Pattern, mould and composite shops need a five-axis gantry machining centre. It must cut large models and tools in foam, board, laminate and aluminium in one clamping. Such shops have low halls, ordinary floors and an overhead crane, and they load work over a long side of the machine. Dust and dry chips are everywhere, and the hall runs from 15 to 35 °C.

We would build the machine ourselves and sell about a dozen a year. We have the cutting, folding, welding, turning, milling, grinding and assembly of a machine builder, with a mill that takes pieces up to 3 m. Foundries, gear cutters, heat treaters, moulders, printers and drive suppliers are within reach.

The vertical axis must not fall if power or a drive element fails. An axis that overruns at full speed must stop without damage.

| Need | Target or limit |
|---|---|
| Output | 12 a year |
| Travel: length, width, height | 3,300 x 2,900 x 1,250 mm |
| Tool swivel and tilt | ±270° and ±110°, at 180°/s |
| Rapid speed | 60 m/min level, 30 m/min vertical |
| Level acceleration | at least 2 m/s² |
| Spindle | 12 kW, 20,000 rpm, HSK-F63, tools to 6 kg |
| Lasting side force, 100 mm beyond the nose | 400 N in any attitude |
| Clamping area | at least 3.6 x 2.1 m, 3,000 kg/m² |
| Table height | at most 500 mm |
| Existing fixtures | 18 mm T-slots at 250 mm |
| Tools changed unattended | at least 10 |
| Positioning over full travel | within 0.1 mm |
| Space swept: length, width, height | 6.8 x 5.2 x 5.4 m |
| Mass without work | at most 17 t |
| Supply | 400 V, 40 kW; air at 6 bar |
| Cost to build | at most €350,000 |

## Design

**What moves, and what stands still**

A full table carries 3,000 kg/m² x 9.6 m² = 28.8 t. A moving table would need 58 kN just to reach 2 m/s². It would also sweep its own 4 m plus 3.3 m of travel, 7.3 m against a limit of 6.8. So the table stands still and a portal travels, at an estimated 4.9 t.

A gantry on high side walls would move less mass, but its walls would shut the long sides to loading. I put the rails low, on the upright sides of the bed. The table top then lies 430 mm above the floor, and chips fall past the rails instead of lying on them. The cable chain takes the right side, so work comes in over the left.

**A ram that hangs ahead of its columns**

The ram's axis runs 441 mm ahead of the columns' front faces. With the saddle at one end, the front blocks on that side carry about 13 kN each (estimate). Each column therefore gets a toe that reaches 370 mm forward, and its blocks stand 840 mm apart. Size-45 blocks are commonly rated at 60 kN or more, over four times this.

The beam is a closed box, 460 x 905 mm, with walls of 15 to 25 mm. The saddle and all it carries weigh about 1.45 t. At mid-span they bend the box by 14,200 N x 3,001³ / (48 x 210,000 x 6.1×10⁹) = 0.006 mm. Twist matters more: about 4.8 kN·m in each half, which shifts the lowest tool tip by some 0.04 mm. An open section would twist many times as far.

The ram is a welded box, 390 mm square. At full reach the tool tip is 2,125 mm below the lowest block. A side force of 400 N bends the ram by 400 x 2,125³ / (3 x 210,000 x 4.9×10⁸) = 0.012 mm.

**Level drives**

Screws over 3 m long would whip at 60 m/min, so X and Y use module-3 racks. A 27 Nm servo on a 10:1 gearbox turns a 24-tooth pinion of 38.2 mm radius: 27 x 10 x 0.92 / 0.0382 = 6.5 kN, and 15.7 kN at peak. X has one drive in each column, run as one axis, because a single drive would skew the portal. The rotors add about 1 t of apparent mass, so X reaches 31.3 / 5.9 = 5.3 m/s² at peak. At 60 m/min the motors turn at 2,500 rpm.

Each end of travel has a limit switch at 6 mm past, then shock absorbers at 10 mm past. With the saddle far to one side and the drives off, one X absorber takes about 1.9 kJ. A motor that still pushes at its peak adds to that. Over the 75 mm stroke of a 2,040 J absorber it would come to 1.9 + 15.7 x 0.075 = 3.1 kJ, so each side of X has one of 3,400 J with a stroke of 50 mm, which takes 1.9 + 15.7 x 0.05 = 2.7 kJ. Y takes (1.45 + 0.5) x 1² / 2 + 15.7 x 0.075 = 2.2 kJ. There is no room for thicker absorbers behind the saddle, so each end of Y has two of 2,040 J.

**Holding the ram up**

Ram and head weigh about 960 kg, or 9.4 kN. Held by the motor alone, that is 15 of its 27 Nm, all day, as heat. Two gas springs carry 7.6 to 11.2 kN over the stroke, so at most 1.9 kN is left with the heaviest tool. A 40 x 20 ball screw, driven 2:1 by a toothed belt, gives 27 x 2 x 0.88 x 2π / 0.020 = 14.9 kN. The belt sees 65 / 0.0357 = 1.8 kN at peak and is rated for 4.

The motor's brake acts through the belt, so four spring-applied rail clamps, two on each rail, grip the rails directly with 11.2 kN. One pair would hold what the springs leave, but with one spring empty and the ram at the top it would have no margin: 9.4 - 3.8 = 5.6 kN. Two pairs hold more than the 9.5 kN that ram, head and tool weigh, so they need neither spring.

**A tilt drive inside one arm**

With a tool 100 mm long, the lever from the tilt axis is 360 mm. The side force needs 144 Nm. The tilting mass adds about 51 Nm and a 6 kg tool 18, so 213 Nm in all. A direct motor of the 186 mm diameter that fits gives 50 Nm from a 46 mm stack. For 240 Nm it would be some 220 mm long, in an arm 121 mm wide with its cover.

So the 50 Nm motor sits above the axis and drives 15 teeth into 75, for 240 Nm rated. Backlash would mark the work wherever the load reverses, so the wheel is split. Six spring packs of 55 N press one half along a 7° helix: 330 / tan 7° x 0.0945 m = 254 Nm held free of play.

The swivel axis has room inside the ram for a direct 400 Nm motor. A loose roller in two arc grooves stops it at ±273°, which a fixed stop can't do past a full turn. Its hollow shaft of 80 mm passes the lines to the fork and the spindle.

**Tools from the rear**

Up to twelve tools hang in a drawer under a hood at the table's rear. The portal's rear runs over it. The drawer comes out 750 mm and brings the tools 80 mm inside the travel, so the head fetches them without a changer arm. The flap keeps dust off the tapers.

**Made a dozen at a time**

The cost aim rules out large castings for the structure: a pattern for a 5 m bed would be shared by few machines. Bed, columns, beam, saddle and ram are mostly S355 plate and tube, cut, welded and stress relieved. Columns, saddle and ram fit our mill, so their guide seats are milled 4 mm deep. Bed and beam don't; their seats are 4 mm of steel-filled resin, cast against aligned master bars.

The table is four grey-iron castings of 2,000 x 1,200 mm, each small enough to face and slot in-house; 48 a year repay the pattern. The fork has hollow arms and a hollow bridge, so it is sand cast in ductile iron round one core. Most covers are folded sheet. Gears are 16MnCr5, hobbed and case hardened.

Spindle, motors, gearboxes, rails, scales, chains and telescopic covers are bought. All three linear axes share one servo size.

**Lines to the head**

Lines run from a connector box by the bed through the X chain, up the right column, through the beam and the Y chain, and over two Z chains into the ram. Motor lines and signal lines take separate Z chains. The head's lines end in one docking plug behind a hatch, so the head comes off without drawing cables. In the idle arm the lines roll in a loop as the spindle tilts, so they bend and don't twist.

**Putting it up and keeping it running**

The welded bed is levelled on 21 feet. With a full table they carry (15 + 28.8) t x 9.81 / 21 = 20 kN each on average, against 50. The middle five are reset later through holes in a T-slot. Rails and columns follow, then the beam. It is set square on the columns, its joints are filled with resin, and ten M20 screws and two dowels hold each side. Ram and saddle are built on the bench and hung on as one. Doors in the columns give access to the X drives, and four pumps grease the axes.

**Check against the brief**

- Travel, swivel and tilt: met axis by axis, 3,300 x 2,900 x 1,250 mm, ±270° and ±110°. Low down at both ends of the beam, a tool tilted rearward can meet a column's toe, so the control must bar those poses.
- Speeds: met by motor ratings, though the Z motor needs its full 3,000 rpm; screw and head to be tested.
- Acceleration: met at peak force. X, the heavier axis, reaches 5.3 m/s², and about 4 with the saddle at one end.
- Spindle and taper: met by the bought unit. Its hold on 6 kg tools is to be confirmed with its maker.
- Side force: met, 213 of 240 Nm, on estimated masses.
- Table: met in size, height and slots, 4.0 x 2.4 m, 430 mm high, ten slots at 250 mm. The tool setter stands in the outermost slot: one slot further in, only 2.04 m of width would be free beside it, and here it is 2.04 + 0.25 = 2.29 m. Wider work needs it taken off. The 3,000 kg/m² isn't shown yet: on average the load is within the feet's rating, but the middle feet take more. Their share and the sag must be worked out before release, then tested.
- Tools: met, 12; the drawer's hold on 6 kg tools is to be tested. While the drawer is out, work on the last 0.6 m of the table must stay below about 0.28 m.
- Space swept: met, 6.13 x 4.68 x 4.80 m, with the ram up and the saddle at both ends.
- Mass: 15 t estimated, to be weighed.
- Positioning: missed in a hot or cold hall, else to be tested. Scales on every linear axis help, but the beam's twist uses much of the 0.1 mm and may need correction in the control. At 35 °C the bed and its scale are 3,300 x 12×10⁻⁶ x 15 = 0.6 mm too long, and at 15 °C 0.2 mm too short, so the control needs temperature sensors on bed, beam and ram to correct by. Their places, and ways for their leads through the chains, are to be worked out.
- Supply: missed if all run at once. All rated outputs together come to about 44 kW before losses, so the control must limit rapid moves while the spindle is fully loaded; how far is to be worked out, then tested. Whether air at 6 bar fully opens the clamps and the tool release is to be confirmed with their makers.
- Ram held: met by calculation, to be tested. The clamps' 11.2 kN stand against 5.6 with one gas spring empty and 9.5 with both.
- Overrun: to be tested on X and Y. Even if a motor still pushes at its peak, an X absorber takes 2.7 of its 3.4 kJ, and the pair at each end of Y takes 2.2 of 4.1. X then stops within 50 mm, at about 10 m/s². Missed on Z if its motor can't brake, because the ram then meets small rubber buffers at full speed. Hydraulic absorbers must replace these, sized for ram, screw, rotor and motor push; their stroke may lengthen rails, screw and gas springs. The stops of swivel and tilt must be worked out for full speed and motor push, then tested: the swivel's steel roller has no cushion.
- Loading over a long side: met, on the left, where 3.6 m of the table's 4 m lie open with the portal at the rear.
- Ordinary floor: not shown. At 20 kN a foot's 160 mm sole presses with about 1 N/mm²; the slab's thickness and strength must be asked of the buyer.
- 12 a year: the processes suit it, without dies, but the hours on the mill and in assembly are to be worked out.
- Cost: not costed. Prices and hours must be added up against the €350,000 before release. Weldments, resin seats and shared drives serve it.

Some weak spots stay open. Dust and chips reach the Y rack and the Z rails, which have no covers and rely on wipers, grease and cleaning; they need covers. Three cable exits have no grip of their own and need clamps. The edges of table and plates have no drawn chamfer and must be broken by hand.

The model that follows still lacks these covers and clamps, the hydraulic absorbers on Z and the temperature sensors. All must be in before its release.

design.py (build123d, millimetres) builds the pieces and their assembly, and ends with product, the parts list, where each made piece names the folder of its shop programs. Its other words: bodies: what moves as one, the first standing still; joins: how the copies of a body hold; joints: a tree, each at 0 in the pose drawn; stops: copies that meet at the end of a range; loops: pins that close a linkage; couples: gears, screws, belts and cables; followers: pushed along until they touch; cables: drawn only; order: each copy with the way it comes from, and how far; show: about six seconds of the product at work; pushed: stays until it is moved on; slings: cloth or cord fast to two bodies; carries: the load of its use; yearly: how many are made in a year; spec: the ratings, loads, sizes and flows of such a product; drives: what moves each axis; tools: tool points with their payload; unit: two parts of one bought reducer or screw. Part 1 of 6:

FILE: design.py
"""Five-axis gantry machining centre: fixed table, travelling portal, saddle, ram and two-axis fork head.

x runs along the beam (machine axis Y), y along the table (machine axis X), z up.
"""

import math
from collections import defaultdict, namedtuple
from contextlib import contextmanager
from functools import cache

from build123d import *


# ---------------------------------------------------------------- pose and travels
PORTAL_Y = 1116                      # the columns' front faces
RAM_X, RAM_Y = -85, 675              # the C axis
A_HEIGHT = 1475
C_POSE, A_POSE = -70, -45
X_RANGE = (-2450, 850)
Y_TRAVEL = 2900
Y_RANGE = (-Y_TRAVEL // 2 - RAM_X, Y_TRAVEL // 2 - RAM_X)
Z_RANGE = (-700, 550)
C_SWING, A_SWING = 270, 110
SWITCH_TRIP = 6                      # past each end of travel a limit switch meets its dog
SHOCK_GAP = 10                       # X and Y: then the slide meets its shock absorbers; rails, racks, scales and covers allow for this and their stroke
BUFFER_GAP = 25                      # Z brakes in 20 and then meets its buffers; rails, screw and gas springs allow for both

# ---------------------------------------------------------------- stock and standard parts
PLATE, FLANGE_T = 25, 20
SEAT = 4                             # after welding, a guide's seat is milled so deep or cast so thick
LEDGE_W, LEDGE_H = 12, 10            # the flat bar under each X and Y rail
BEARING_GRIP, A_GRIP, HUB_GRIP = 0.03, 0.01, 0.05            # interference of bearing rings, of the thin ones on A, and of hubs on their shafts
Guide = namedtuple("Guide", "rail_w rail_h seat pitch height width length holes")
GUIDE_45 = Guide(45, 38, 21, 105, 60, 120, 139, (80, 100))   # ISO 12090 size 45
GUIDE_35 = Guide(34, 29, 17, 80, 48, 100, 112, (62, 82))     # ISO 12090 size 35
RACK_W, RACK_H, RACK_PITCH, RACK_HOLE = 29, 26, 125, 9       # module 3 helical, drawn to its pitch line; its holes lie 9 above its back
PINION_TURN = 240                    # 24 teeth
PINION_R = PINION_TURN / (2 * math.pi)
SPLINE = (26, 32, 6)                 # ISO 14, six splines
GEAR_RATIO = 10
SERVO_W, SERVO_PILOT, SERVO_PCD, SERVO_SHAFT, SERVO_SHAFT_L, SERVO_FLANGE = 155, 130, 165, 32, 58, 14   # IEC 60072 flange FF165
SERVO_L, BRAKE_SERVO_L = 300, 400
SERVO_RATED, SERVO_PEAK = 27, 65     # N m
GEARBOX_PILOT, GEARBOX_FLANGE = 110, 15
ANGLE_BOX_REACH, ANGLE_BOX_RISE, ANGLE_BOX_HOLES = 170, 125, 116
LINE_BOX_L, LINE_BOX_HOLES = 155, 144
SCALE_W, SCALE_H, SCALE_PITCH, HEAD_HOLES, SWITCH_OFFSET, SWITCH_L = 22, 18, 800, 60, 62, 80
DOG_L, DOG_W, DOG_T, DOG_HOLES, SWITCH_GAP = 100, 20, 10, 60, 2
Shock = namedtuple("Shock", "d length nose stroke rod height foot")
SHOCK_45 = Shock(45, 246, 86, 75, 16, 27, (80, 110, 20, 170))                    # Y; the foot's length, width, thickness and place
SHOCK_64 = Shock(64, 225, 85, 50, 20, 38, (100, 130, 20, 155))                   # X
STRIKER_W, STRIKER_H = 50, 46
BUFFER_D, BUFFER_L, BUFFER_H, TILT_BUFFER_L = 36, 25, 22, 16
STOP_L, STOP_W, STOP_H, STOP_HOLES = 90, 30, 40, (34, 55, 76)                    # screw, dowel, screw
LUBRICATOR_L, LUBRICATOR_W, LUBRICATOR_HOLES, OUTLET_PITCH, OUTLET_Z = 150, 100, (166, 70), 14, 15
OILER_D, OILER_HOLES, GREASE_PORT = 40, 54, 8
CHAIN_H, CHAIN_WALL, CHAIN_PITCH = 64, 2, 71
CLIP_L, CLIP_T, CLIP_CHEEK, CLIP_HOLES = 70, 8, (3, 44), 100
GROMMET_T, GROMMET_LIP, LUG_T, LUG_REACH, LUG_H = 2.5, 6, 2, 12, 18
BOARD_L, BOARD_W, BOARD_T, BOARD_HOLES, SPACER_H = 100, 70, 1.6, (90, 60), 10

# ---------------------------------------------------------------- bed and table
BED_X, BED_Y, BED_Z = 1250, (-2690, 3430), (50, 428)         # the walls' outer faces, ends, lower and upper edges
FRAME_Y, END_T, END_TOP = (-2240, 2980), 8, 420              # beyond the frame a toe is welded to each wall
TUBE_W, TUBE_H, TUBE_WALL, TUBE_R = 200, 250, 12.5, 25       # EN 10210
WALL_IN = BED_X - PLATE
TUBE_X, TUBE_TOP = WALL_IN - TUBE_W / 2, BED_Z[0] + TUBE_H
PAD_Y, PAD_W, REAR_TUBE_Y = (-1950, -1000, 0, 1000, 1950), 170, (2380, 2860)
FOOT_Y = (-1950, -1300, -650, 0, 650, 1300, 1950, 2700)
MIDDLE_FOOT_Y, KEY_HOLE_D = (-1950, -1000, 50, 1000, 1950), 16                   # the middle feet are set through the floor of a T-slot
ANCHOR_REACH, ANCHOR_TURN = 200, 45  # each side foot's lug points into a bay of the frame, and is anchored before the table goes on
BOSS_W, BOSS_T = 80, 12
TABLE_L, TABLE_W, TABLE_TOP, TABLE_SKIN, TABLE_RIB = 2000, 1200, 430, 50, 26   # one of four plates
TABLE_T = TABLE_TOP - TUBE_TOP - FLANGE_T - SEAT
TABLE_SCREWS = [(x, y) for x in (250, 1000) for y in (-950, 0, 950)]
TABLE_RIBS_X, TABLE_RIBS_Y = (250, 625, 1000), (-475, 0, 475)
TABLE_STOCK, DRAFT = 4, 2
SLOT_PITCH, SLOT_W, SLOT_FOOT, SLOT_NECK, SLOT_DEPTH = 250, 18, 30, 20, 32     # DIN 650, size 18
SLOTS = [SLOT_PITCH * (k + 0.5) for k in range(5)]
KEY_HOLES = [(SLOTS[0], y) for y in (-950, 0, 950)]
STOP_PINS = ((-SLOTS[4], 60), (SLOTS[4], 170), (SLOTS[4], 560))
SETTER_AT, SETTER_HOLES = (SLOTS[4], 1270), 270
DRIP_T, DRIP_PITCH = 3, 560
LINING_L, LINING_T = 440, 2
X_SEAT, X_RAIL_Z, X_RAIL_Y = BED_X + SEAT, (112, 305), (-1730, 2750)
X_BLOCK_Y = (-226, 614)                                      # from the column's front
X_RACK_Z, X_RACK_Y, X_PINION_Y, X_OILER_Y = 158, (-1170, 2400), 300, 185
X_PINION_Z = X_RACK_Z + RACK_H + PINION_R
X_SCALE_Z, X_SCALE_Y, X_HEAD_Y = 395, (-2090, 2150), 50
X_STOP_Z, X_SWITCH_Y = 220, (-200, 600)                      # the lane of switches and shock absorbers
COVER_LINE = ((1251, 357), (1392, 337), (1392, 86), (1362, 63), (1300, 63))    # the smallest telescopic box
COVER_T, COVER_STEP, WIPER_W, COVER_STAGGER, COVER_LAP = 2, 2.3, 12, 14, 40
COVER_RIVET_Z = (105, 175, 245, 315)
COVER_GUIDE_Y, COVER_GUIDE_Z, COVER_GUIDE = (-1900, 2960), (50, 330), (8, 14, 22)   # thickness, height of its floor and of its lip
COVER_L = {"front": 830, "rear": 510}
COVER_DRAWN = {"front": (605, 790, 725, 60), "rear": (426, 149, 146, 70, 80, 60, 60)}  # how far each free box stands out of the last
X_CHAIN_X, X_CHAIN_W, X_CHAIN_R, X_CHAIN_Y = 1820, 140, 145, (876, 351, 1676)  # fixed end, bend, moving end
TROUGH_T, STRAP_T, STRAP_Y, X_TROUGH_Y = 3, 6, (-900, 1000), (-1350, 1480)
X_CHAIN_Z = STRAP_T + TROUGH_T + CLIP_T
INLET_Y, INLET_L, INLET_H, X_ARM_T = 1250, 420, 150, 8

# ---------------------------------------------------------------- columns (y from their front faces)
COLUMN_X = (1268, 1733)
SIDE_T, SKIN_T, SKIN_R = 15, 10, 15
SOLE_Z, SKIRT_TOP, SHELF_Z, WAIST_Z, HEAD_Z = 55, 400, 440, 1695, 2091
TOE_Y, HEEL_Y, KNEE_Z, INSTEP_Z, WAIST_Y, HEAD_Y = -370, 755, 450, 660, 540, 472
FRONT_LINE = ((0, WAIST_Z), (0, INSTEP_Z), (TOE_Y, KNEE_Z), (TOE_Y, SOLE_Z))
REAR_LINE = ((WAIST_Y, WAIST_Z), (HEEL_Y, KNEE_Z), (HEEL_Y, SOLE_Z))
BEVEL_X, BEVEL_Z, SKIRT_T = 1500, 295, 3
FOOT_X = BED_X + GUIDE_45.height
BULKHEAD_Z, CABLE_HOLE_D, CABLE_HOLE_Y = 1400, 200, 250
COLUMN_MID = sum(COLUMN_X) / 2
DOOR_Y, DOOR_Z, DOOR_T, DOOR_LAP = (105, 525), (480, 1200), 2, 20
HINGE_Z, STOP_BUTTON_AT = (530, 1120), (110, 1313)
HATCH_L, HATCH_W = 250, 330
COLUMN_SLOT = (76, 130, 20, 635, 490)                        # length, height, corner, y and z of the cables' way in
COLUMN_BOARD_AT, COLUMN_LUBRICATOR_AT = (300, 1000), (200, 760)
FLARE_X, FLARE_Z, GUSSET_Y = (1205, 1895), 2050, (99, 193, 287, 381)
JOINT_SCREWS = [(x, y) for x in (1234, 1864) for y in (52, 146, 240, 334, 425)]
JOINT_PINS = ((1795, 52), (1795, 425))

# ---------------------------------------------------------------- beam (y from the columns' front faces)
BEAM_X, FACE_X, BEAM_Y, BEAM_Z = 1900, 2030, (4, 464), (2140, 3045)
BACK_T, BOTTOM_T, RIB_T, RIB_X = 15, 20, 12, (-1150, -690, -230, 230, 690, 1150)
Y_RAIL_Z, Y_RAIL_X, Y_BLOCK_X = (2330, 2880), 1935, 315
Y_RACK_Y, Y_RACK_X, Y_SCALE_Z, Y_SCALE_X, Y_HEAD_X = 104, 1590, 2605, (-1300, 1900), 300
Y_SWITCH_Z, Y_STOP_Z, Y_OILER_X, LIFTING_X = 2650, (2490, 2740), -125, 1000
BELLOWS_LINE = ((-2, 2205), (-219, 2210), (-219, 2945), (-105, 3015), (-2, 3025))
PLEATS, PLEAT_DEPTH, CLOTH_T, END_PLATE_T = 40, 50, 2, 10
BELLOWS_GUIDE_Z, BELLOWS_GUIDE = (2290, 2938), (24, 19, 30)  # reach, height of its floor and of its lip
Y_CHAIN_Y, Y_CHAIN_W, Y_CHAIN_R, Y_CHAIN_Z, Y_CHAIN_X = 550, 140, 208, 2990, (700, 1547, 150)   # fixed end, bend, moving end
Y_TROUGH_X, BEAM_SLOT = (600, 2350), (200, 90, 30, 350, 2960)

# ---------------------------------------------------------------- saddle and ram (x and y from the C axis)
RAM_HALF, RAM_WALL, RAM_Z, RAM_FOOT_T, RAM_TOP_T = 195, 12, (1840, 4090), 34, 20
RAM_RIB_Z, RIB_BORE = (2450, 3100), 270
RAM_HATCH, RAM_HATCH_Z, RAM_HATCH_T, RAM_HATCH_LAP = (240, 250), (2235, 2935), 8, 25   # at the C cartridge's top and at the head's plug
COUPLING_L, COUPLING_W, COUPLING_H, COUPLING_HOLES = 230, 100, 55, (290, 50)
Z_SEAT, Z_RAIL_X, Z_RAIL_Z, Z_BLOCK_Z, Z_CLAMP_Z = RAM_HALF - SEAT, 150, (1885, 3975), (2535, 2855, 3175), (2722, 2985)
PAD_FRONT, PAD_T = Z_SEAT + GUIDE_35.height, PLATE - SEAT
SADDLE_BACK = PORTAL_Y + BEAM_Y[0] - GUIDE_45.height - RAM_Y
SADDLE_X, CHANNEL_X, WING_X, WING_Z, SADDLE_Z = 222, 80, 385, (2262, 2948), (2250, 3240)
WING_RIB_Z, FRAME_T = (2480, 2730), 6
DECK_Z, TOWER_X, TOWER_Y, TOWER_T = 3085, 515, (215, 515), 10
CHEEK = ((TOWER_Y[0], 3050), (TOWER_Y[1], 3050), (TOWER_Y[1], 3250), (335, 3265), (235, 3330), (235, 3735), (-215, 3735), (-215, 3305), (TOWER_Y[0], 3305))
Y_PINION_Y = PORTAL_Y + Y_RACK_Y + RACK_H + PINION_R - RAM_Y
BOX_Y, BOX_Z, BOX_X, BOX_T = (-185, 105), (3305, 3425, 3732), 690, 3
BOX_DOOR = (250, 270)
Z_CHAIN_X, Z_CHAIN_W, Z_CHAIN_Y, Z_CHAIN_Z = 425, 160, (-250, 207), (3430, 3945)   # outer faces of the legs; their ends and the bend
Z_CHAIN_R = (Z_CHAIN_Y[1] - Z_CHAIN_Y[0]) / 2
POCKET_X, POCKET_Y, POCKET_Z, DUCT_X, DUCT_TOP, DUCT_END = 512, (-280, -175), (3310, 3650), 340, 3430, 115
RAM_PORT, MOTOR_PORT_D = (150, 96, 25, -60, 3372), 24
SCREW_Y, SCREW_D, SCREW_LEAD, JOURNAL_D = Z_SEAT + 60, 40, 20, 30                # DIN 69051 40 x 20
NUT_D, NUT_FLANGE, NUT_PCD, NUT_BLOCK_Z, NUT_BLOCK_W = 63, 93, 78, (2890, 2980), 156
FITTING_W, FITTING_T = 120, 14       # the plate behind the nut's bracket is ground to the gap that is measured at assembly
UNIT_Z, UNIT_L, UNIT_HOLES = {"fixed": 3870, "floating": 2170}, {"fixed": 70, "floating": 30}, 76
SCREW_NUT = (JOURNAL_D, 45, 12)                              # M30 x 1.5
Z_MOTOR_Y, Z_MOTOR_Z, MOTOR_PLATE, BELT_TAKE_UP = -300, 3900, (274, 190, 20), 5
STRIP_X, STRIP_W, STRIP_T, STRIP_L = 100, 30, 25, 185
PULLEY_TEETH, BELT_PITCH, BELT_W, PULLEY_Z, PULLEY_W = (28, 56), 8, 36, 3925, 46
PULLEY_R = tuple(n * BELT_PITCH / (2 * math.pi) for n in PULLEY_TEETH)
BELT_COVER_TOP, BELT_COVER_HALF, BELT_COVER_SCREWS = (4047, 4102), 190, (-110, -37, 37, 110)   # its top at the front and at the ram
BALANCE_Y, BALANCE_D, BALANCE_Z, BALANCE_ROD, BALANCE_HOLES = 315, 50, (2065, 3475), 25, 64
BALANCE_SPARE = 50                   # the gas springs' stroke beyond each end of travel
ROD_TOP = BALANCE_Z[1] + 10 + BALANCE_SPARE - Z_RANGE[0]
THIMBLE_BORE, THIMBLE_D, THIMBLE_FLANGE, THIMBLE_PCD, THIMBLE_T = 54, 66, 90, 78, 12
Z_SCALE_Z, Z_SCALE_Y, Z_HEAD_Z = (1750, 3290), (130, 195), 2420

# ---------------------------------------------------------------- C axis (heights above the A axis)
C_FLANGE_D, C_FLANGE_Z, NECK_D, NECK_Z = 384, (302, 331), 344, (260, 300)
C_HOUSING_D, C_BORE, SPIGOT_D, SPIGOT_Z, NECK_PILOT = 294, 80, 200, 290, 110
C_BEARING, C_TOP_BEARING, C_SEAL = (180, 240, 25), (120, 165, 22), (200, 230, 15)
C_STATOR, C_ROTOR, C_STATOR_Z, C_ROTOR_Z = (180, 260, 160), (140, 179, 150), 390, 395
C_HOUSING_TOP, C_CAP_TOP, C_CLAMP_T, C_ENCODER_T, C_SHAFT_TOP, C_STUB_D = 560, 605, 25, 40, 680, 100
C_LEAD_R, C_LEAD_D, C_WATER_D, C_WATER_TURN, NECK_PILOT_L, NECK_PLAY = 116, 18, 14, (150, 210), 9, 0.16
DRAG_ROLLER, DRAG_R, DRAG_GROOVE_W, DRAG_DEPTH = (12, 18), 151.5, 12.4, 9        # a loose roller in two grooves ends the turn of C
DRAG_ARC = {"neck": 96.5, "flange": 176.5}                   # each way; together 3 more than C_SWING

# ---------------------------------------------------------------- fork and A axis (distances along A from the C axis)
FORK_TOP, FORK_GAP, ARCH_TOP, ARCH_R = 260, 92, 152, 50
DRIVE_END, IDLE_END, HEAD_HALF = 183, 205, 213
FORK_ROWS = ((0, 172, 144, 264), (150, 149, 141, 261), (IDLE_END, 140, 140, 240))   # along A: half depth at the shoulder, radius about A, top
SHOULDER_Z, RIM_IN, LEDGE_IN, ROOM_TOP = 200, 126, 97, {-1: 234, 1: 224}
BRIDGE_ROOM, BRIDGE_PORT = (140, 170, 235), 176              # half depth, floor, ceiling; the key's way in
FORK_STOCK, CAST_R = 3, 2.5
SEAT_AT, WALL_AT, LEDGE_AT = 100, 116, 148
IDLE_WALL_AT, IDLE_LEDGE_AT, WHEEL_ROOM_D = 120, 137, 198
A_BEARING, IDLE_BEARING, A_SEAL = (100, 140, 16), (100, 140, 20), (110, 130, 8)  # the first locates, the second floats
LIP_GRIP, SEAL_GRIP = 0.8, 0.3                               # interference of a shaft seal's lip and of its case
VENT_X, VENT_Z, VENT_W, VENT_L, VENT_FLOOR = (104, 120, 136, 152, 168), -35, 8, 24, 130
SLASH, SLASH_FLOOR = ((108, 150), (182, 183)), 140
TILT_BUFFER_Y = 121                  # the carrier meets a buffer half a degree past each end of A_SWING
RIM_SCREWS = ((-133, 200), (133, 200), (-133, 100), (133, 100), (-133, 15), (133, 15), (-94, -94), (94, -94))
CAP_T, CAP_WALL, CAP_STEP_Z = 8, 6, -4
MODULE, HELIX, TEETH, SHIFT, BACKLASH = 2.5, 7, (15, 75), (0.3, -0.3), 0.15
PITCH_R = tuple(MODULE * n / 2 / math.cos(math.radians(HELIX)) for n in TEETH)
A_MOTOR_Z = sum(PITCH_R)
WHEEL_AT, WHEEL_W, HALF_W, WHEEL_GAP, WHEEL_SPIGOT, PRELOAD_R = 122, 14, 10, 1, 104, 70   # the fixed half bears load and preload together
SPLIT, SPRING_L = math.degrees(0.28 / PITCH_R[1]), 2.1       # the halves' teeth stand apart by the pair's backlash
PINION_AT, PINION_W, PINION_SHAFT, KEY = 122, 25, 25, (8, 7, 14)                # DIN 6885 A
HUB_PILOT, HUB_PCD, TRUNNION_BORE = 62, 80, 52
A_CLAMP_D, A_CLAMP_T, A_CLAMP_PCD = 186, 20, 166
PLUG_D, SOCKET_AT, DRUM_D, DRUM_END, DRUM_PCD = 50, 46, 76, 203, 62              # the spindle's plug
LOOP_R, LOOP_WRAP = (42, 120), 110   # its lines roll between the drum and the arm's wall; their wrap on the drum with A upright
CUP_FLANGE, CUP_D, CUP_L, CUP_FLOOR, CUP_PCD = 228, 198, 58, 50, 212
CUP_SLOT_L, CUP_SLOT_W = 8, 6.04     # for the cup's second dowel: free along the dowels' line, close across it
A_STATOR, A_ROTOR, MOTOR_BEARING = (140, 186, 46), (110, 139, 38), (60, 90, 13)
CARRIER_X, CARRIER_Y, CARRIER_CHAMFER, CARRIER_Z, CARRIER_STEP = 86, 80, 26, (-185, 62), -60
SPINDLE_D, SPINDLE_TAIL_D, SPINDLE_FLANGE, NOSE_Z, TIP_Z = 140, 120, 18, -260, -365
NOZZLE_R, NOZZLE_D, NOZZLE_L = 54, 7, 15
SPINDLE_SCREWS = [(x, y) for x in (-61, 61) for y in (-55, 55)]

# ---------------------------------------------------------------- tool magazine
PEDESTAL_X, PEDESTAL_Y, PEDESTAL_T = 725, (2260, 2960), 5
PEDESTAL_KNEE, PEDESTAL_BROW, PEDESTAL_WEB_END = 565, (2172, 670), 2540
HOOD_X, HOOD_Y, HOOD_FLOOR, HOOD_BASE_T, HOOD_T = 1225, (2160, 3080), 696, 15, 3
TAIL_X, TAIL_Y, TAIL_TOP = 620, 3270, 880                    # the drawer's rails and cylinder reach on behind the hood
ROOF_LINE = ((HOOD_Y[0] + 2, 970), (2280, 1082), (HOOD_Y[1], 1000), (HOOD_Y[1], HOOD_FLOOR))
HOOD_SIDE_T, FLAP_Z, FLAP_HINGE, FLAP_HINGE_X = 10, (708, 965), (2149, 700), (-750, 0, 750)
DRAWER_X, DRAWER_Y, DRAWER_BLOCK_Y, DRAWER_STROKE, RUNNER_W, RUNNER_T = 540, (2165, 3260), (2225, 2440), 750, 60, 40   # drawn out, the pockets lie 80 inside the travel of X
COMB_X, COMB_Y, COMB_TOP, COMB_T, POCKETS, POCKET_PITCH, TOOL_Y = 1080, 2290, 890, 6, 12, 180, 2195
COMB_EDGE, GRIPPER_SCREWS = 40, ((-15, 60), (15, 60))        # behind the tool's axis
RAM_CYLINDER_Z, FLAP_LINK_X, FLAP_LINK_Z, FLAP_LINK_Y = 820, 1160, 814, (2189, 2559)   # the flap meets its stops at 90 degrees, after 159 of the cylinder's 160

X, Y, Z = Vector(1, 0, 0), Vector(0, 1, 0), Vector(0, 0, 1)
CUT = Mode.SUBTRACT
BASE = (Align.CENTER, Align.CENTER, Align.MIN)
PITCH = {3: 0.5, 4: 0.7, 5: 0.8, 6: 1, 8: 1.25, 10: 1.5, 12: 1.75, 16: 2, 20: 2.5, 24: 3}
TAP_DRILL = {3: 2.5, 4: 3.3, 5: 4.2, 6: 5, 8: 6.8, 10: 8.5, 12: 10.2, 16: 14, 20: 17.5, 24: 21}
CLEARANCE = {3: 3.4, 4: 4.5, 5: 5.5, 6: 6.6, 8: 9, 10: 11, 12: 13.5, 16: 17.5, 20: 22}
HEAD_D = {3: 5.5, 4: 7, 5: 8.5, 6: 10, 8: 13, 10: 16, 12: 18, 16: 24, 20: 30}
CLINCH = {5: (6.4, 8.7, 2), 6: (8.7, 11, 4)}                 # shank, body, height
COUNTERBORE = {4: 8, 5: 10, 6: 11, 8: 15, 10: 18, 12: 20, 16: 26}


# ================================================================ sketches and features
def mid(span):
    return (span[0] + span[1]) / 2


def size(span):
    return span[1] - span[0]


def ring_of(radius, count, start=0):
    return [(radius * math.cos(a), radius * math.sin(a)) for a in (math.radians(start + 360 * k / count) for k in range(count))]


def corners(length, width, x=0, y=0):
    return [(x + i * length / 2, y + j * width / 2) for i in (-1, 1) for j in (-1, 1)]


def row(span, pitch, through=None, margin=25):
    """Places at an even pitch inside span: centred, or on a grid that passes through one place."""
    if through is None:
        through = mid(span) - (size(span) - 2 * margin) // pitch * pitch / 2
    first = through + math.ceil((span[0] + margin - through) / pitch) * pitch
    return [first + k * pitch for k in range(int((span[1] - margin - first) // pitch) + 1)]


def shifted(line, by):
    """A polyline moved sideways, to its left."""
    points = [Vector(*p) for p in line]
    normals = [Z.cross((b - a).normalized()) for a, b in zip(points, points[1:])]
    pairs = zip(points, [normals[0], *normals], [*normals, normals[-1]])
    return [tuple(p + (m + n) * (by / (1 + m.dot(n))))[:2] for p, m, n in pairs]


def contour(points):
    """A closed wire through corners (x, y) or (x, y, radius)."""
    ends = []
    for before, corner, after in zip([points[-1], *points], points, [*points[1:], points[0]]):
        p = Vector(*corner[:2])
        if len(corner) < 3 or not corner[2]:
            ends.append((p, None, p))
            continue
        u, v = (Vector(*before[:2]) - p).normalized(), (Vector(*after[:2]) - p).normalized()
        half = math.acos(u.dot(v)) / 2
        leg = corner[2] / math.tan(half)
        ends.append((p + u * leg, p + (u + v).normalized() * (corner[2] / math.sin(half) - corner[2]), p + v * leg))
    edges = []
    for (a, m, b), (c, _, _) in zip(ends, [*ends[1:], ends[0]]):
        if m is not None:
            edges.append(Edge.make_three_point_arc(a, m, b))
        if (c - b).length > 1e-6:
            edges.append(Edge.make_line(b, c))
    return Wire(edges)


def outline(points, plane=Plane.XY):
    """The sketch inside these corners; it faces along the plane's normal."""
    turn = sum(a[0] * b[1] - a[1] * b[0] for a, b in zip(points, [*points[1:], points[0]]))
    return plane * Face(contour(list(points) if turn > 0 else list(points)[::-1]))


def oblong(x0, x1, y0, y1, r=0):
    return [(x0, y0, r), (x1, y0, r), (x1, y1, r), (x0, y1, r)]


def centred(length, width, r=0, x=0, y=0):
    return oblong(x - length / 2, x + length / 2, y - width / 2, y + width / 2, r)


def octagon(half_x, half_y, cut):
    return [(half_x, cut - half_y), (half_x, half_y - cut), (half_x - cut, half_y), (cut - half_x, half_y),
            (-half_x, half_y - cut), (-half_x, cut - half_y), (cut - half_x, -half_y), (half_x - cut, -half_y)]


def folded(line, t, r):
    """The corners of a sheet's section, t thick to the left of line, bent to the inside radius r."""
    lefts = [(Vector(*b) - Vector(*a)).cross(Vector(*c) - Vector(*b)).Z > 0 for a, b, c in zip(line, line[1:], line[2:])]
    near = [(*p, k) for p, k in zip(line, [0, *(r + t * left for left in lefts), 0])]
    far = [(*p, k) for p, k in zip(shifted(line, t), [0, *(r + t * (not left) for left in lefts), 0])]
    return near + far[::-1]


SIDE = Plane.YZ                      # a sketch in y and z, extruded along +x
FRONT = Plane.XZ                     # a sketch in x and z, extruded along -y


def plate(points, t, mode=Mode.ADD):
    extrude(outline(points), amount=t / 2, both=True, mode=mode)


def window(points):
    plate(points, 200, CUT)


def prism(points, plane, start, end, mode=Mode.ADD):
    extrude(outline(points, plane.offset(start)), amount=end - start, mode=mode)


def block(x0, x1, y0, y1, z0, z1, mode=Mode.ADD):
    with Locations((min(x0, x1), min(y0, y1), min(z0, z1))):
        Box(abs(x1 - x0), abs(y1 - y0), abs(z1 - z0), align=Align.MIN, mode=mode)


def rod(d, start, end, at=(0, 0), plane=Plane.XY, mode=Mode.ADD):
    with Locations(plane.location * Pos(*at, start)):
        Cylinder(d / 2, end - start, align=BASE, mode=mode)


def bore(d, at=(0, 0)):
    rod(d, -100, 100, at, mode=CUT)


def turned(profile, mode=Mode.ADD):
    """Revolves corners (diameter, z) about the z axis."""
    revolve(outline([(d / 2, z) for d, z in profile], Plane.XZ), Axis.Z, mode=mode)


def sleeve(inner, outer, z0, z1, c=0):
    """The profile of a plain ring, with chamfers c."""
    if not c:
        return [(inner, z0), (outer, z0), (outer, z1), (inner, z1)]
    return [(inner + 2 * c, z0), (outer - 2 * c, z0), (outer, z0 + c), (outer, z1 - c), (outer - 2 * c, z1), (inner + 2 * c, z1), (inner, z1 - c), (inner, z0 + c)]


# ---------------------------------------------------------------- hole series: each screw or pin of the layout gives its holes to the pieces it passes
Fastener = namedtuple("Fastener", "kind d length seat way copies")
Drilled = namedtuple("Drilled", "at way d depth through tap tap_depth ream bore sink pitch", defaults=[0])
FASTENERS = defaultdict(list)        # piece: the fasteners that pass it or end in it
HOLES = {}                           # piece: its holes in its own coordinates, once it is built
AT = defaultdict(list)               # piece: the places of its copies
POINT = math.tan(math.radians(31))   # a twist drill's cone


def hole_for(part, fastener, ends_here, seat, way):
    d, length = fastener.d, fastener.length
    hits = sorted({round((point - seat).dot(way), 3) for point, _ in part.find_intersection_points(Axis(seat, way))})
    start, end = next((a, b) for a, b in zip(hits, hits[1:]) if b > 0.01 and part.is_inside(seat + way * ((a + b) / 2)))
    at, wall = seat + way * start, end - start
    if fastener.kind == "pin":
        depth = math.ceil(length - start + 3)
        through = depth + d / 2 + 1 > wall
        return Drilled(at, way, d - 0.2, wall if through else depth, through, 0, 0, d, None, 0)
    if fastener.kind == "fine":
        return Drilled(at, way, d - 1, wall, True, d, wall, 0, None, 0, 1)
    if fastener.kind == "plain":
        return Drilled(at, way, d, wall, True, 0, 0, 0, None, 0)
    if fastener.kind == "clinch":
        return Drilled(at, way, CLINCH[d][0], wall, True, 0, 0, 0, None, 0)
    if ends_here:
        thread = math.ceil(length - start + 2 * PITCH[d])
        depth = math.ceil(thread + 2 * PITCH[d])
        through = depth + d / 3 + 1 > wall
        return Drilled(at, way, TAP_DRILL[d], wall if through else depth, through, d, wall if through else thread, 0, None, 0, PITCH[d])
    sunk = (COUNTERBORE[d], -start) if start < -0.01 else None
    return Drilled(at, way, CLEARANCE[d], wall, True, 0, 0, 0, sunk, 2.24 * d + 0.2 if fastener.kind == "sunk" else 0)


def hole_series(builder, *names):
    """Drills, counterbores, taps and reams the piece for the fasteners of all its copies."""
    holes = []
    for name in names:
        for fastener in FASTENERS[name]:
            for copy in (c for c in fastener.copies if c.rpartition("-")[0] == name):
                own = Plane(AT[name][int(copy.rpartition("-")[2]) - 1])
                seat = own.to_local_coords(fastener.seat)
                way = own.to_local_coords(fastener.seat + fastener.way) - seat
                if any(h.way.dot(way) > 0.99 and (h.at - seat).cross(way).length < 0.01 and -45 < (h.at - seat).dot(way) < fastener.length for h in holes):
                    continue
                hole = hole_for(builder.part, fastener, copy == fastener.copies[-1], seat, way)
                if not any(h.through and (h.at + h.way * h.depth - hole.at).length < 0.01 for h in holes):
                    holes.append(hole)
    tools = []
    for h in holes:
        d = h.ream or h.tap or h.d
        steps = [(0, -1), (d, -1), (d, h.depth + 1), (0, h.depth + 1)]
        if not h.through:
            full = h.tap_depth or h.depth - 1
            steps[2:] = [(d, full), (h.d, full), (h.d, h.depth), (0, h.depth + h.d / 2 * POINT)]
        if h.bore:
            steps[1:2] = [(h.bore[0], -1), (h.bore[0], h.bore[1]), (d, h.bore[1])]
        if h.sink:
            steps[1:2] = [(h.sink + 2, -1), (d, (h.sink - d) / 2)]
        tools.append(Plane(h.at, z_dir=h.way) * Solid.revolve(outline([(a / 2, b) for a, b in steps], Plane.XZ), 360, Axis.Z))
    if tools:
        add(tools, mode=CUT)
    HOLES.update({name: holes for name in names})


# ================================================================ bed and table
@cache
def make_bed_wall():
    with BuildPart() as wall:
        plate(oblong(*FRAME_Y, *BED_Z), PLATE)
        hole_series(wall, "Bed wall")
    return wall.part


@cache
def make_wall_toe():
    with BuildPart() as toe:
        plate(oblong(0, FRAME_Y[0] - BED_Y[0], *BED_Z), PLATE)
        hole_series(toe, "Wall toe")
    return toe.part


def bed_tube(name, length):
    with BuildPart() as tube:
        prism(centred(TUBE_W, TUBE_H, TUBE_R), SIDE, -length / 2, length / 2)
        prism(centred(TUBE_W - 2 * TUBE_WALL, TUBE_H - 2 * TUBE_WALL, TUBE_R - TUBE_WALL), SIDE, -length / 2, length / 2, CUT)
        hole_series(tube, name)
    return tube.part


@cache
def make_side_tube():
    return bed_tube("Side tube", size(FRAME_Y) - 2 * END_T)


@cache
def make_cross_tube():
    return bed_tube("Cross tube", 2 * (WALL_IN - TUBE_W))


@cache
def make_table_pad():
    with BuildPart() as pad:
        plate(centred(2 * TABLE_W - 20, PAD_W), FLANGE_T)
        hole_series(pad, "Table pad")
    return pad.part


@cache
def make_table_bedding():
    return bar("Table bedding", 2 * TABLE_W - 20, PAD_W, SEAT)


@cache
def make_bed_end():
    with BuildPart() as end:
        plate(oblong(-WALL_IN, WALL_IN, BED_Z[0], END_TOP), END_T)
    return end.part


@cache
def make_rear_sill():
    with BuildPart() as sill:
        plate(oblong(-WALL_IN, WALL_IN, TUBE_TOP, END_TOP), END_T)
    return sill.part


@cache
def make_chip_tray():
    with BuildPart() as tray:
        plate(centred(2 * WALL_IN - 60, -FRAME_Y[0] - END_T - PAD_Y[-1] - TUBE_W / 2 - 10), PEDESTAL_T)
    return tray.part


@cache
def make_edge_trim():
    with BuildPart() as trim:
        block(2 - WALL_IN, WALL_IN - 2, -7, 7, -8, 8)
        block(-WALL_IN, WALL_IN, -END_T / 2, END_T / 2, -8, 0, CUT)
    return trim.part


@cache
def make_wall_lining():
    with BuildPart() as lining:
        plate(centred(LINING_L, size(BED_Z) - 4, 3), LINING_T)
        hole_series(lining, "Wall lining")
    return lining.part


@cache
def make_drip_strip():
    with BuildPart() as strip:
        prism(folded([(0, 0), (60, 0), (79, -15)], DRIP_T, 6), SIDE, -size(BED_Y) / 4 + 0.5, size(BED_Y) / 4 - 0.5)
        hole_series(strip, "Drip strip")
    return strip.part


FOOT_H, FOOT_STUD = BED_Z[0] - BOSS_T, 32


@cache
def make_foot_boss():
    with BuildPart() as boss:
        plate(centred(BOSS_W, BOSS_W, 10), BOSS_T)
        hole_series(boss, "Foot boss")
    return boss.part


FOOT_SOLE = [(0, -FOOT_H), (160, -FOOT_H), (160, -28), (70, -20), (24, -20)]


@cache
def make_levelling_foot():
    with BuildPart() as foot:       # the spindle is captive in the sole; its lug takes a bonded M20 anchor in the foundation
        turned([*FOOT_SOLE, (24, FOOT_STUD), (0, FOOT_STUD)])
        prism(ring_of(21, 6), Plane.XY, -12, 0)
        prism([(0, -25), (ANCHOR_REACH + 25, -25, 24), (ANCHOR_REACH + 25, 25, 24), (0, 25)], Plane.XY, -FOOT_H, -28)
        bore(CLEARANCE[20], (ANCHOR_REACH, 0))
    return foot.part


@cache
def make_middle_foot():
    top = TUBE_TOP - FOOT_H
    with BuildPart() as foot:       # its spindle reaches up through the tube, and is turned from above with a 12 mm key
        turned([*FOOT_SOLE, (24, FOOT_STUD + 10), (20, FOOT_STUD + 12), (20, top), (0, top)])
        prism(ring_of(7, 6), Plane.XY, top - 14, top, CUT)
    return foot.part


@cache
def make_slot_plug():
    with BuildPart() as plug:
        turned([(0, 0), (KEY_HOLE_D + 0.2, 0), (KEY_HOLE_D + 0.2, -7), (KEY_HOLE_D - 1, -8), (KEY_HOLE_D - 3, -8), (KEY_HOLE_D - 3, -1.5), (0, -1.5)])
    return plug.part


def table_cells():
    """The hollows between the ribs under a table plate: x0, x1, y0, y1."""
    xs = [TABLE_RIB / 2, *TABLE_RIBS_X, TABLE_W - TABLE_RIB / 2]
    ys = [TABLE_RIB / 2 - TABLE_L / 2, *TABLE_RIBS_Y, TABLE_L / 2 - TABLE_RIB / 2]
    return [(a + TABLE_RIB / 2, b - TABLE_RIB / 2, c + TABLE_RIB / 2, d - TABLE_RIB / 2) for a, b in zip(xs, xs[1:]) for c, d in zip(ys, ys[1:])]


@cache
def table_casting():
    """With stock on the top and under the ribs; it is poured face down."""
    height = TABLE_T + 2 * TABLE_STOCK
    with BuildPart() as casting:
        extrude(outline(oblong(0.5, TABLE_W, 0.5 - TABLE_L / 2, TABLE_L / 2 - 0.5), Plane.XY.offset(TABLE_STOCK)), amount=-height, taper=DRAFT / 2)
        for cell in table_cells():
            extrude(outline(oblong(*cell, 20), Plane.XY.offset(-TABLE_T - TABLE_STOCK)), amount=TABLE_T + TABLE_STOCK - TABLE_SKIN, taper=DRAFT, mode=CUT)
        fillet([edge for edge in casting.edges() if abs(edge.center().Z + TABLE_SKIN) < 0.01], 8)
    return casting.part


@cache
def make_table_plate():
    with BuildPart() as table:
        add(table_casting())
        block(0, TABLE_W, -TABLE_L, TABLE_L, -TABLE_T, 0, Mode.INTERSECT)
        for x in SLOTS:
            block(x - SLOT_W / 2, x + SLOT_W / 2, -TABLE_L, TABLE_L, -SLOT_DEPTH, 0, CUT)
            block(x - SLOT_FOOT / 2, x + SLOT_FOOT / 2, -TABLE_L, TABLE_L, -SLOT_DEPTH, -SLOT_NECK, CUT)
        hole_series(table, "Table plate")
    return table.part


@cache
def make_t_nut():
    with BuildPart() as nut:        # DIN 508, size 18
        block(-14, 14, -14, 14, -SLOT_NECK - 10, -SLOT_NECK)
        block(-8.85, 8.85, -14, 14, -SLOT_NECK, -SLOT_NECK + 10)
        hole_series(nut, "T-nut")
    return nut.part


STOP_PIN = [(0, -28), (10, -28), (12, -27), (12, -5), (9.4, -5), (9.4, 0), (27, 0), (28, 0.5), (28, 49), (26, 50), (0, 50)]


@cache
def make_stop_pin():
    with BuildPart() as pin:
        turned(STOP_PIN)
    return pin.part


@cache
def make_tool_setter():
    with BuildPart() as setter:
        block(-30, 30, -150, 150, 0, 15)
        prism([(-120, 15), (120, 15), (120, 190), (50, 190), (50, 95), (-50, 95), (-50, 190), (-120, 190)], SIDE, -28, 28)
        rod(12, -52, 52, (0, 160), FRONT, CUT)
        hole_series(setter, "Tool setter")
    return setter.part


def cover_box(end, k, hand):
    """Box k of a telescopic cover, from its wiper at y = 0 toward the column; the first carries the end cap, the last the flange."""
    toward = 1 if end == "front" else -1
    line = [(hand * (x - BED_X), z) for x, z in shifted(COVER_LINE, k * COVER_STEP)]
    band = lambda t: [*shifted(line, -hand * COVER_T / 2), *shifted(line, hand * (t - COVER_T / 2))[::-1]]
    along = lambda a, b: sorted((-toward * a, -toward * b))
    with BuildPart() as box:
        prism(band(COVER_T), FRONT, *along(0, COVER_L[end]))
        if k:
            prism(band(COVER_T + 2.5), FRONT, *along(0, WIPER_W))
            skin = line[1][0] + hand * (COVER_T / 2 + 2.5)
            for z in COVER_RIVET_Z:
                rod(7, *sorted((skin, skin + hand * 2)), (toward * WIPER_W / 2, z), SIDE)
        else:
            rim = shifted(line, hand * COVER_T / 2)
            prism([(-hand * PLATE, rim[0][1]), *rim, (-hand * PLATE, rim[-1][1])], FRONT, *along(-COVER_T, 0))
        if k == len(COVER_DRAWN[end]) + 1:
            block(line[1][0], line[1][0] + hand * 26, toward * (COVER_L[end] - 3), toward * COVER_L[end], 110, 330)
        else:                       # gliders: the upper hangs in its guide, the lower leans on its own
            (thick, floor, _), tail, (x, z) = COVER_GUIDE, along(COVER_L[end] - WIPER_W, COVER_L[end]), line[-1]
            prism(oblong(*sorted((hand * 1.5, hand * 4.5)), COVER_GUIDE_Z[1] + floor, line[0][1]), FRONT, *tail)
            prism([(hand * thick, COVER_GUIDE_Z[0] + 2), (x - hand * 4, z - 0.8), (x + hand * 6, z - 0.8), (x + hand * 6, z + 0.8), (x - hand * 4, z + 6), (hand * thick, COVER_GUIDE_Z[0] + 12)], FRONT, *tail)
        block(-hand * 5, hand * 0.5, 0, toward * 1000, 0, 500, CUT)
        hole_series(box, cover_name(end, k, hand))
    return box.part


def cover_name(end, k, hand):
    return f"{'Right' if hand > 0 else 'Left'} {end} cover box {'ABCDEFGHI'[k]}"


make_cover_box = cache(cover_box)


@cache
def make_cover_guide():
    thick, floor, lip = COVER_GUIDE
    with BuildPart() as guide:
        prism([(0, 0), (floor, 0), (floor, 5), (lip, 5), (lip, thick), (0, thick)], SIDE, -size(COVER_GUIDE_Y) / 2, size(COVER_GUIDE_Y) / 2)
        hole_series(guide, "Cover guide")
    return guide.part


def trough_section(width, inner, outer):
    half = width / 2 + 8 + TROUGH_T
    return folded([(-half, inner), (-half, 0), (half, 0), (half, outer)], TROUGH_T, 3)


@cache
def make_floor_trough():
    with BuildPart() as trough:
        prism(trough_section(X_CHAIN_W, 60, 60), SIDE, -size(X_TROUGH_Y) / 2, size(X_TROUGH_Y) / 2)
        hole_series(trough, "Floor trough")
    return trough.part


@cache
def make_trough_strap():
    with BuildPart() as strap:
        top = BED_Z[0] - STRAP_T
        prism(folded([(TUBE_X, top), (TUBE_X + 70, top), (TUBE_X + 70, 0), (X_CHAIN_X + 70, 0)], STRAP_T, 6), FRONT, -30, 30)
        hole_series(strap, "Trough strap")
    return strap.part


@cache
def make_inlet_box():
    with BuildPart() as inlet:      # three modular sockets for the lines from the cabinet, the chiller and the valves; they face away from the machine, clear of the chain
        block(-68, 68, -INLET_L / 2 + 25, INLET_L / 2 - 25, 0, INLET_H)
        block(-68, 68, -INLET_L / 2, INLET_L / 2, 0, 4)
        for y in (-125, 0, 125):
            prism(centred(110, 42, 4, y, INLET_H - 40), SIDE, 68, 96)
            prism(centred(100, 32, 2, y, INLET_H - 40), SIDE, 76, 96, CUT)
        hole_series(inlet, "Inlet box")
    return inlet.part


# ================================================================ guides, drives and other bought units
def rail_section(g, play=0):
    w, h, waist = g.rail_w / 2 + play, g.rail_h + play, g.rail_w / 2 - 6 + play
    half = [(w, -play), (w, 0.25 * h), (waist, 0.4 * h), (waist, 0.55 * h), (w, 0.7 * h), (w, h)]
    return half + [(-y, z) for y, z in half[::-1]]


def rail(name, g, length):
    with BuildPart() as bar:
        prism(rail_section(g), SIDE, -length / 2, length / 2)
        hole_series(bar, name)
    return bar.part


def guide_block(name, g):
    with BuildPart() as carriage:
        prism(oblong(-0.34 * g.width, 0.34 * g.width, 9, g.height - 2), SIDE, -g.length / 2, g.length / 2)
        prism(oblong(-g.width / 2, g.width / 2, g.height - 20, g.height), SIDE, -0.36 * g.length, 0.36 * g.length)
        prism(rail_section(g, 0.1), SIDE, -g.length, g.length, CUT)
        hole_series(carriage, name)
    return carriage.part


@cache
def make_x_rail():
    return rail("X rail", GUIDE_45, size(X_RAIL_Y))


@cache
def make_y_rail():
    return rail("Y rail", GUIDE_45, 2 * Y_RAIL_X)


@cache
def make_z_rail():
    return rail("Z rail", GUIDE_35, size(Z_RAIL_Z))


@cache
def make_drawer_rail():
    return rail("Drawer rail", GUIDE_35, size(DRAWER_Y))


@cache
def make_large_block():
    return guide_block("Large block", GUIDE_45)


@cache
def make_small_block():
    return guide_block("Small block", GUIDE_35)


@cache
def make_rail_clamp():
    return guide_block("Rail clamp", GUIDE_35)


def rail_bedding(name, length):
    """Steel-filled resin, cast against a master bar: the rail's seat and, over the ledge, its datum shoulder"""
    half = GUIDE_45.rail_w / 2
    with BuildPart() as resin:
        prism([(half, 0), (half, SEAT), (-half, SEAT), (-half, LEDGE_H), (-half - SEAT, LEDGE_H), (-half - SEAT, 0)], SIDE, -length / 2, length / 2)
        hole_series(resin, name)
    return resin.part


make_x_rail_bedding = cache(lambda: rail_bedding("X rail bedding", size(X_RAIL_Y)))
make_y_rail_bedding = cache(lambda: rail_bedding("Y rail bedding", 2 * Y_RAIL_X))
make_x_rack_bedding = cache(lambda: bar("X rack bedding", size(X_RACK_Y), RACK_H, SEAT))
make_y_rack_bedding = cache(lambda: bar("Y rack bedding", 2 * Y_RACK_X, RACK_H, SEAT))
make_x_scale_bedding = cache(lambda: bar("X scale bedding", size(X_SCALE_Y), SCALE_W, SEAT))
make_y_scale_bedding = cache(lambda: bar("Y scale bedding", size(Y_SCALE_X), SCALE_W, SEAT))


@cache
def make_x_ledge():
    return bar("X ledge", size(X_RAIL_Y), LEDGE_W, LEDGE_H)


@cache
def make_y_ledge():
    return bar("Y ledge", 2 * Y_RAIL_X, LEDGE_W, LEDGE_H)


def block_seat(x, y):
    """The outline of a large block's milled seat; its upper wall is the shoulder that bears the slide's weight"""
    return oblong(x - 82, x + 82, y - GUIDE_45.width / 2 - 12, y + GUIDE_45.width / 2, 11)


def head_seat(x, y):
    return centred(114, 34, 11, x, y)


def sink_seats(outlines, face):
    """Mills them SEAT deep into the plate's face on +z or -z."""
    for points in outlines:
        prism(points, Plane.XY, *sorted((face * PLATE / 2, face * (PLATE / 2 - SEAT))), CUT)


def bar(name, length, width, height):
    with BuildPart() as piece:
        block(-length / 2, length / 2, -width / 2, width / 2, 0, height)
        hole_series(piece, name)
    return piece.part


@cache
def make_x_rack():
    return bar("X rack", size(X_RACK_Y), RACK_H, RACK_W)


@cache
def make_y_rack():
    return bar("Y rack", 2 * Y_RACK_X, RACK_H, RACK_W)


@cache
def make_x_scale():
    return bar("X scale", size(X_SCALE_Y), SCALE_W, SCALE_H)


@cache
def make_y_scale():
    return bar("Y scale", size(Y_SCALE_X), SCALE_W, SCALE_H)


@cache
def make_z_scale():
    return bar("Z scale", size(Z_SCALE_Z), size(Z_SCALE_Y), SCALE_W)


@cache
def make_reading_head():
    return bar("Reading head", 90, SCALE_W, GUIDE_45.height - SCALE_H - 0.5)


@cache
def make_z_reading_head():
    return bar("Z reading head", 90, 40, PAD_FRONT - RAM_HALF - 0.5)


@cache
def make_limit_switch():
    with BuildPart() as switch:     # inductive, M12 x 1; its face is at z = 0
        rod(12, 0, SWITCH_L)
    return switch.part


@cache
def make_switch_dog():
    return bar("Switch dog", DOG_L, DOG_W, DOG_T)


@cache
def make_striker():
    return bar("Striker", STRIKER_W, STRIKER_W, STRIKER_H)

def shock_absorber(name, s):
    length, width, thick, x = s.foot
    half = width / 2 - 25
    with BuildPart() as body:       # on its foot; the plunger's tip stands at x = 0
        rod(s.d, s.nose, s.length, (0, s.height), SIDE)
        prism(centred(length, width, 6, x), Plane.XY, 0, thick)
        block(x - length / 2, x + length / 2, -half, half, 0, 2 * s.height)
        rod(s.rod + 0.2, s.nose, s.nose + s.stroke + 40, (0, s.height), SIDE, CUT)
        hole_series(body, name)
    return body.part


def shock_plunger(s):
    with BuildPart() as plunger:
        rod(1.5 * s.rod, 0, s.nose - s.stroke, (0, s.height), SIDE)
        rod(s.rod, 0, s.nose + 40, (0, s.height), SIDE)
    return plunger.part


make_shock_absorber = cache(lambda: shock_absorber("Shock absorber", SHOCK_45))
make_shock_plunger = cache(lambda: shock_plunger(SHOCK_45))
make_heavy_shock_absorber = cache(lambda: shock_absorber("Heavy shock absorber", SHOCK_64))
make_heavy_shock_plunger = cache(lambda: shock_plunger(SHOCK_64))


@cache
def make_lubricator():
    length, width = LUBRICATOR_HOLES[0] + 14, LUBRICATOR_W
    with BuildPart() as pump:       # cartridge pump on its distributor; the outlets lie in a row on the face toward -y
        prism(centred(length, width, 6), Plane.XY, 0, 5)
        prism(centred(LUBRICATOR_L, width, 4), Plane.XY, 0, 2 * OUTLET_Z)
        rod(70, -LUBRICATOR_L / 2, LUBRICATOR_L / 2, (0, 2 * OUTLET_Z + 30), SIDE)
        hole_series(pump, "Lubricator")
    return pump.part


def rack_oiler(name, reach):
    """A felt pinion on a hollow axle, drawn to its pitch circle and as one piece with its flange at z = 0"""
    with BuildPart() as oiler:
        turned([(0, -reach), (OILER_D - 0.4, -reach), (OILER_D - 0.4, RACK_W - reach), (16, RACK_W - reach), (16, 0), (OILER_HOLES + 14, 0), (OILER_HOLES + 14, 6), (12, 6), (12, 16), (0, 16)])
        hole_series(oiler, name)
    return oiler.part


make_x_rack_oiler = cache(lambda: rack_oiler("X rack oiler", FOOT_X + PLATE - X_SEAT))
make_y_rack_oiler = cache(lambda: rack_oiler("Y rack oiler", DECK_Z + PLATE - BEAM_Z[1] - SEAT))


@cache
def make_buffer_block():
    with BuildPart() as stop:
        block(0, STOP_L, -STOP_W / 2, STOP_W / 2, 0, STOP_H)
        hole_series(stop, "Buffer block")
    return stop.part


def buffer(length):
    with BuildPart() as cushion:
        turned([(0, -12), (8, -12), (8, 0), (BUFFER_D, 0), (BUFFER_D, length - 4), (BUFFER_D - 8, length), (0, length)])
    return cushion.part


make_buffer = cache(lambda: buffer(BUFFER_L))
make_tilt_buffer = cache(lambda: buffer(TILT_BUFFER_L))


def spline(core, across, start, end, mode=Mode.ADD):
    rod(core, start, end, mode=mode)
    with Locations(*[Pos(0, 0, start) * Rot(0, 0, turn) for turn in (0, 60, 120)]):
        Box(across, SPLINE[2], end - start, align=BASE, mode=mode)


@cache
def make_rack_pinion():
    with BuildPart() as pinion:     # drawn to its pitch circle; it is pressed on the spline's core
        turned(sleeve(SPLINE[0] - 2, 2 * PINION_R - 0.4, 0, RACK_W, 0.5))
        spline(SPLINE[0] - HUB_GRIP, SPLINE[1], 0, RACK_W, CUT)
    return pinion.part


def servo_case(name, length):
    """Flange face on z = 0, the body below it."""
    half = SERVO_W / 2
    with BuildPart() as case:
        prism(centred(SERVO_W, SERVO_W, 10), Plane.XY, -SERVO_FLANGE, 0)
        prism(octagon(half, half, 54), Plane.XY, 45 - length, -SERVO_FLANGE)
        prism(octagon(half - 4, half - 4, 50), Plane.XY, -length, 45 - length)
        rod(SERVO_PILOT, 0, 3.5)
        block(-22, 22, -half - 22, -half + 4, 10 - length, 60 - length)     # plug socket
        turned([(0, 60 - length), (90, 60 - length), (90, -30), (SERVO_SHAFT + 0.2, -30), (SERVO_SHAFT + 0.2, 4), (0, 4)], CUT)
        hole_series(case, name)
    return case.part


def servo_rotor(length):
    with BuildPart() as rotor:
        turned([(0, 60.2 - length), (89, 60.2 - length), (89, -30.2), (SERVO_SHAFT, -30.2), (SERVO_SHAFT, SERVO_SHAFT_L - 1), (SERVO_SHAFT - 2, SERVO_SHAFT_L), (0, SERVO_SHAFT_L)])
    return rotor.part


@cache
def make_servo_case():
    return servo_case("Servo case", SERVO_L)


@cache
def make_servo_rotor():
    return servo_rotor(SERVO_L)


@cache
def make_brake_servo_case():
    return servo_case("Brake servo case", BRAKE_SERVO_L)


@cache
def make_brake_servo_rotor():
    return servo_rotor(BRAKE_SERVO_L)


INPUT_D, INPUT_L, BEVEL_R = 56, 108, 17


@cache
def make_angle_gearbox():
    """Output flange on z = 0, the body above it; the motor stands along +y."""
    up = Plane(origin=(0, 0, ANGLE_BOX_REACH), x_dir=X, z_dir=Y)
    with BuildPart() as case:
        prism(centred(140, 140, 10), Plane.XY, 0, GEARBOX_FLANGE)
        rod(GEARBOX_PILOT, -20, ANGLE_BOX_REACH - 50)
        block(-46, 46, -46, 46, ANGLE_BOX_REACH - 55, ANGLE_BOX_REACH + 55)
        rod(90, 40, ANGLE_BOX_RISE - 20, plane=up)
        prism(centred(SERVO_W, SERVO_W, 10), up, ANGLE_BOX_RISE - 25, ANGLE_BOX_RISE)
        rod(SERVO_SHAFT + 0.2, -21, ANGLE_BOX_REACH + 30.2, mode=CUT)
        rod(INPUT_D + 0.2, 16, ANGLE_BOX_RISE, plane=up, mode=CUT)
        rod(INPUT_D + 1, ANGLE_BOX_REACH - INPUT_D / 2 - 1, ANGLE_BOX_REACH - 16, mode=CUT)
        rod(SERVO_PILOT + 0.1, ANGLE_BOX_RISE - 4, ANGLE_BOX_RISE, plane=up, mode=CUT)
        hole_series(case, "Angle gearbox")
    return case.part


@cache
def make_angle_gearbox_output():
    nose, heel, toe = X_SEAT - FOOT_X - PLATE, ANGLE_BOX_REACH - INPUT_D / 2 - 0.2, ANGLE_BOX_REACH - BEVEL_R - 0.2
    with BuildPart() as shaft:
        turned([(0, nose + RACK_W), (SERVO_SHAFT, nose + RACK_W), (SERVO_SHAFT, heel), (INPUT_D, heel), (2 * BEVEL_R, toe), (SERVO_SHAFT, toe), (SERVO_SHAFT, ANGLE_BOX_REACH + 30), (0, ANGLE_BOX_REACH + 30)])
        spline(SPLINE[0], SPLINE[1] - 1, nose, nose + RACK_W)
    return shaft.part


@cache
def make_angle_gearbox_input():
    with BuildPart() as hub:
        turned([(0, -INPUT_L), (2 * BEVEL_R, -INPUT_L), (INPUT_D, INPUT_D / 2 - BEVEL_R - INPUT_L), (INPUT_D, -6), (SERVO_SHAFT, -6), (SERVO_SHAFT, -SERVO_SHAFT_L - 1), (0, -SERVO_SHAFT_L - 1)])
    return hub.part


@cache
def make_line_gearbox():
    with BuildPart() as case:
        prism(centred(170, 170, 10), Plane.XY, 0, GEARBOX_FLANGE)
        rod(GEARBOX_PILOT, -20, LINE_BOX_L - 20)
        prism(centred(SERVO_W, SERVO_W, 10), Plane.XY.rotated((0, 0, 45)), LINE_BOX_L - 25, LINE_BOX_L)
        rod(SERVO_SHAFT + 0.2, -21, LINE_BOX_L, mode=CUT)
        rod(INPUT_D + 0.2, LINE_BOX_L - INPUT_L - 0.2, LINE_BOX_L, mode=CUT)
        rod(SERVO_PILOT + 0.1, LINE_BOX_L - 4, LINE_BOX_L, mode=CUT)
        hole_series(case, "Line gearbox")
    return case.part


@cache
def make_line_gearbox_output():
    nose = BEAM_Z[1] + SEAT - DECK_Z - PLATE
    with BuildPart() as shaft:
        rod(SERVO_SHAFT, nose + RACK_W, LINE_BOX_L - INPUT_L - 0.5)
        spline(SPLINE[0], SPLINE[1] - 1, nose, nose + RACK_W)
    return shaft.part


@cache
def make_line_gearbox_input():
    return make_angle_gearbox_input()


def energy_chain(lower, upper, radius, width):
    """Two runs that end at x = -lower and -upper, and their bend about the origin; side bands with crossbars at every link."""
    def band(r0, r1):
        return [(-lower, -r1), (r1, -r1, r1), (r1, r1, r1), (-upper, r1), (-upper, r0), (r0, r0, r0), (r0, -r0, r0), (-lower, -r0)]
    inner, half = radius - CHAIN_H, width / 2
    links = [Pos(-k * CHAIN_PITCH, 0, 0) * Rot(0, turn, 0) for run, turn in ((lower, 90), (upper, -90)) for k in range(1, int((run - CLIP_L - 8) // CHAIN_PITCH) + 1)]
    count = round(math.pi * (radius - CHAIN_H / 2) / CHAIN_PITCH)
    links += [Rot(0, 90 - 180 * k / count, 0) for k in range(count + 1)]
    with BuildPart() as chain:
        prism(band(inner, radius), FRONT, -half, half)
        prism(band(inner + CHAIN_WALL, radius - CHAIN_WALL), FRONT, CHAIN_WALL - half, half - CHAIN_WALL, CUT)
        with Locations(*[link * Pos(radius - CHAIN_H / 2, 0, 0) for link in links]):
            Box(CHAIN_H + 4, width - 24, 9, mode=CUT)
    return chain.part


@cache
def make_x_chain():
    return energy_chain(X_CHAIN_Y[0] - X_CHAIN_Y[1], X_CHAIN_Y[2] - X_CHAIN_Y[1], X_CHAIN_R, X_CHAIN_W)


@cache
def make_y_chain():
    return energy_chain(Y_CHAIN_X[1] - Y_CHAIN_X[0], Y_CHAIN_X[1] - Y_CHAIN_X[2], Y_CHAIN_R, Y_CHAIN_W)


@cache
def make_z_chain():
    return energy_chain(size(Z_CHAIN_Z), size(Z_CHAIN_Z), Z_CHAIN_R, Z_CHAIN_W)
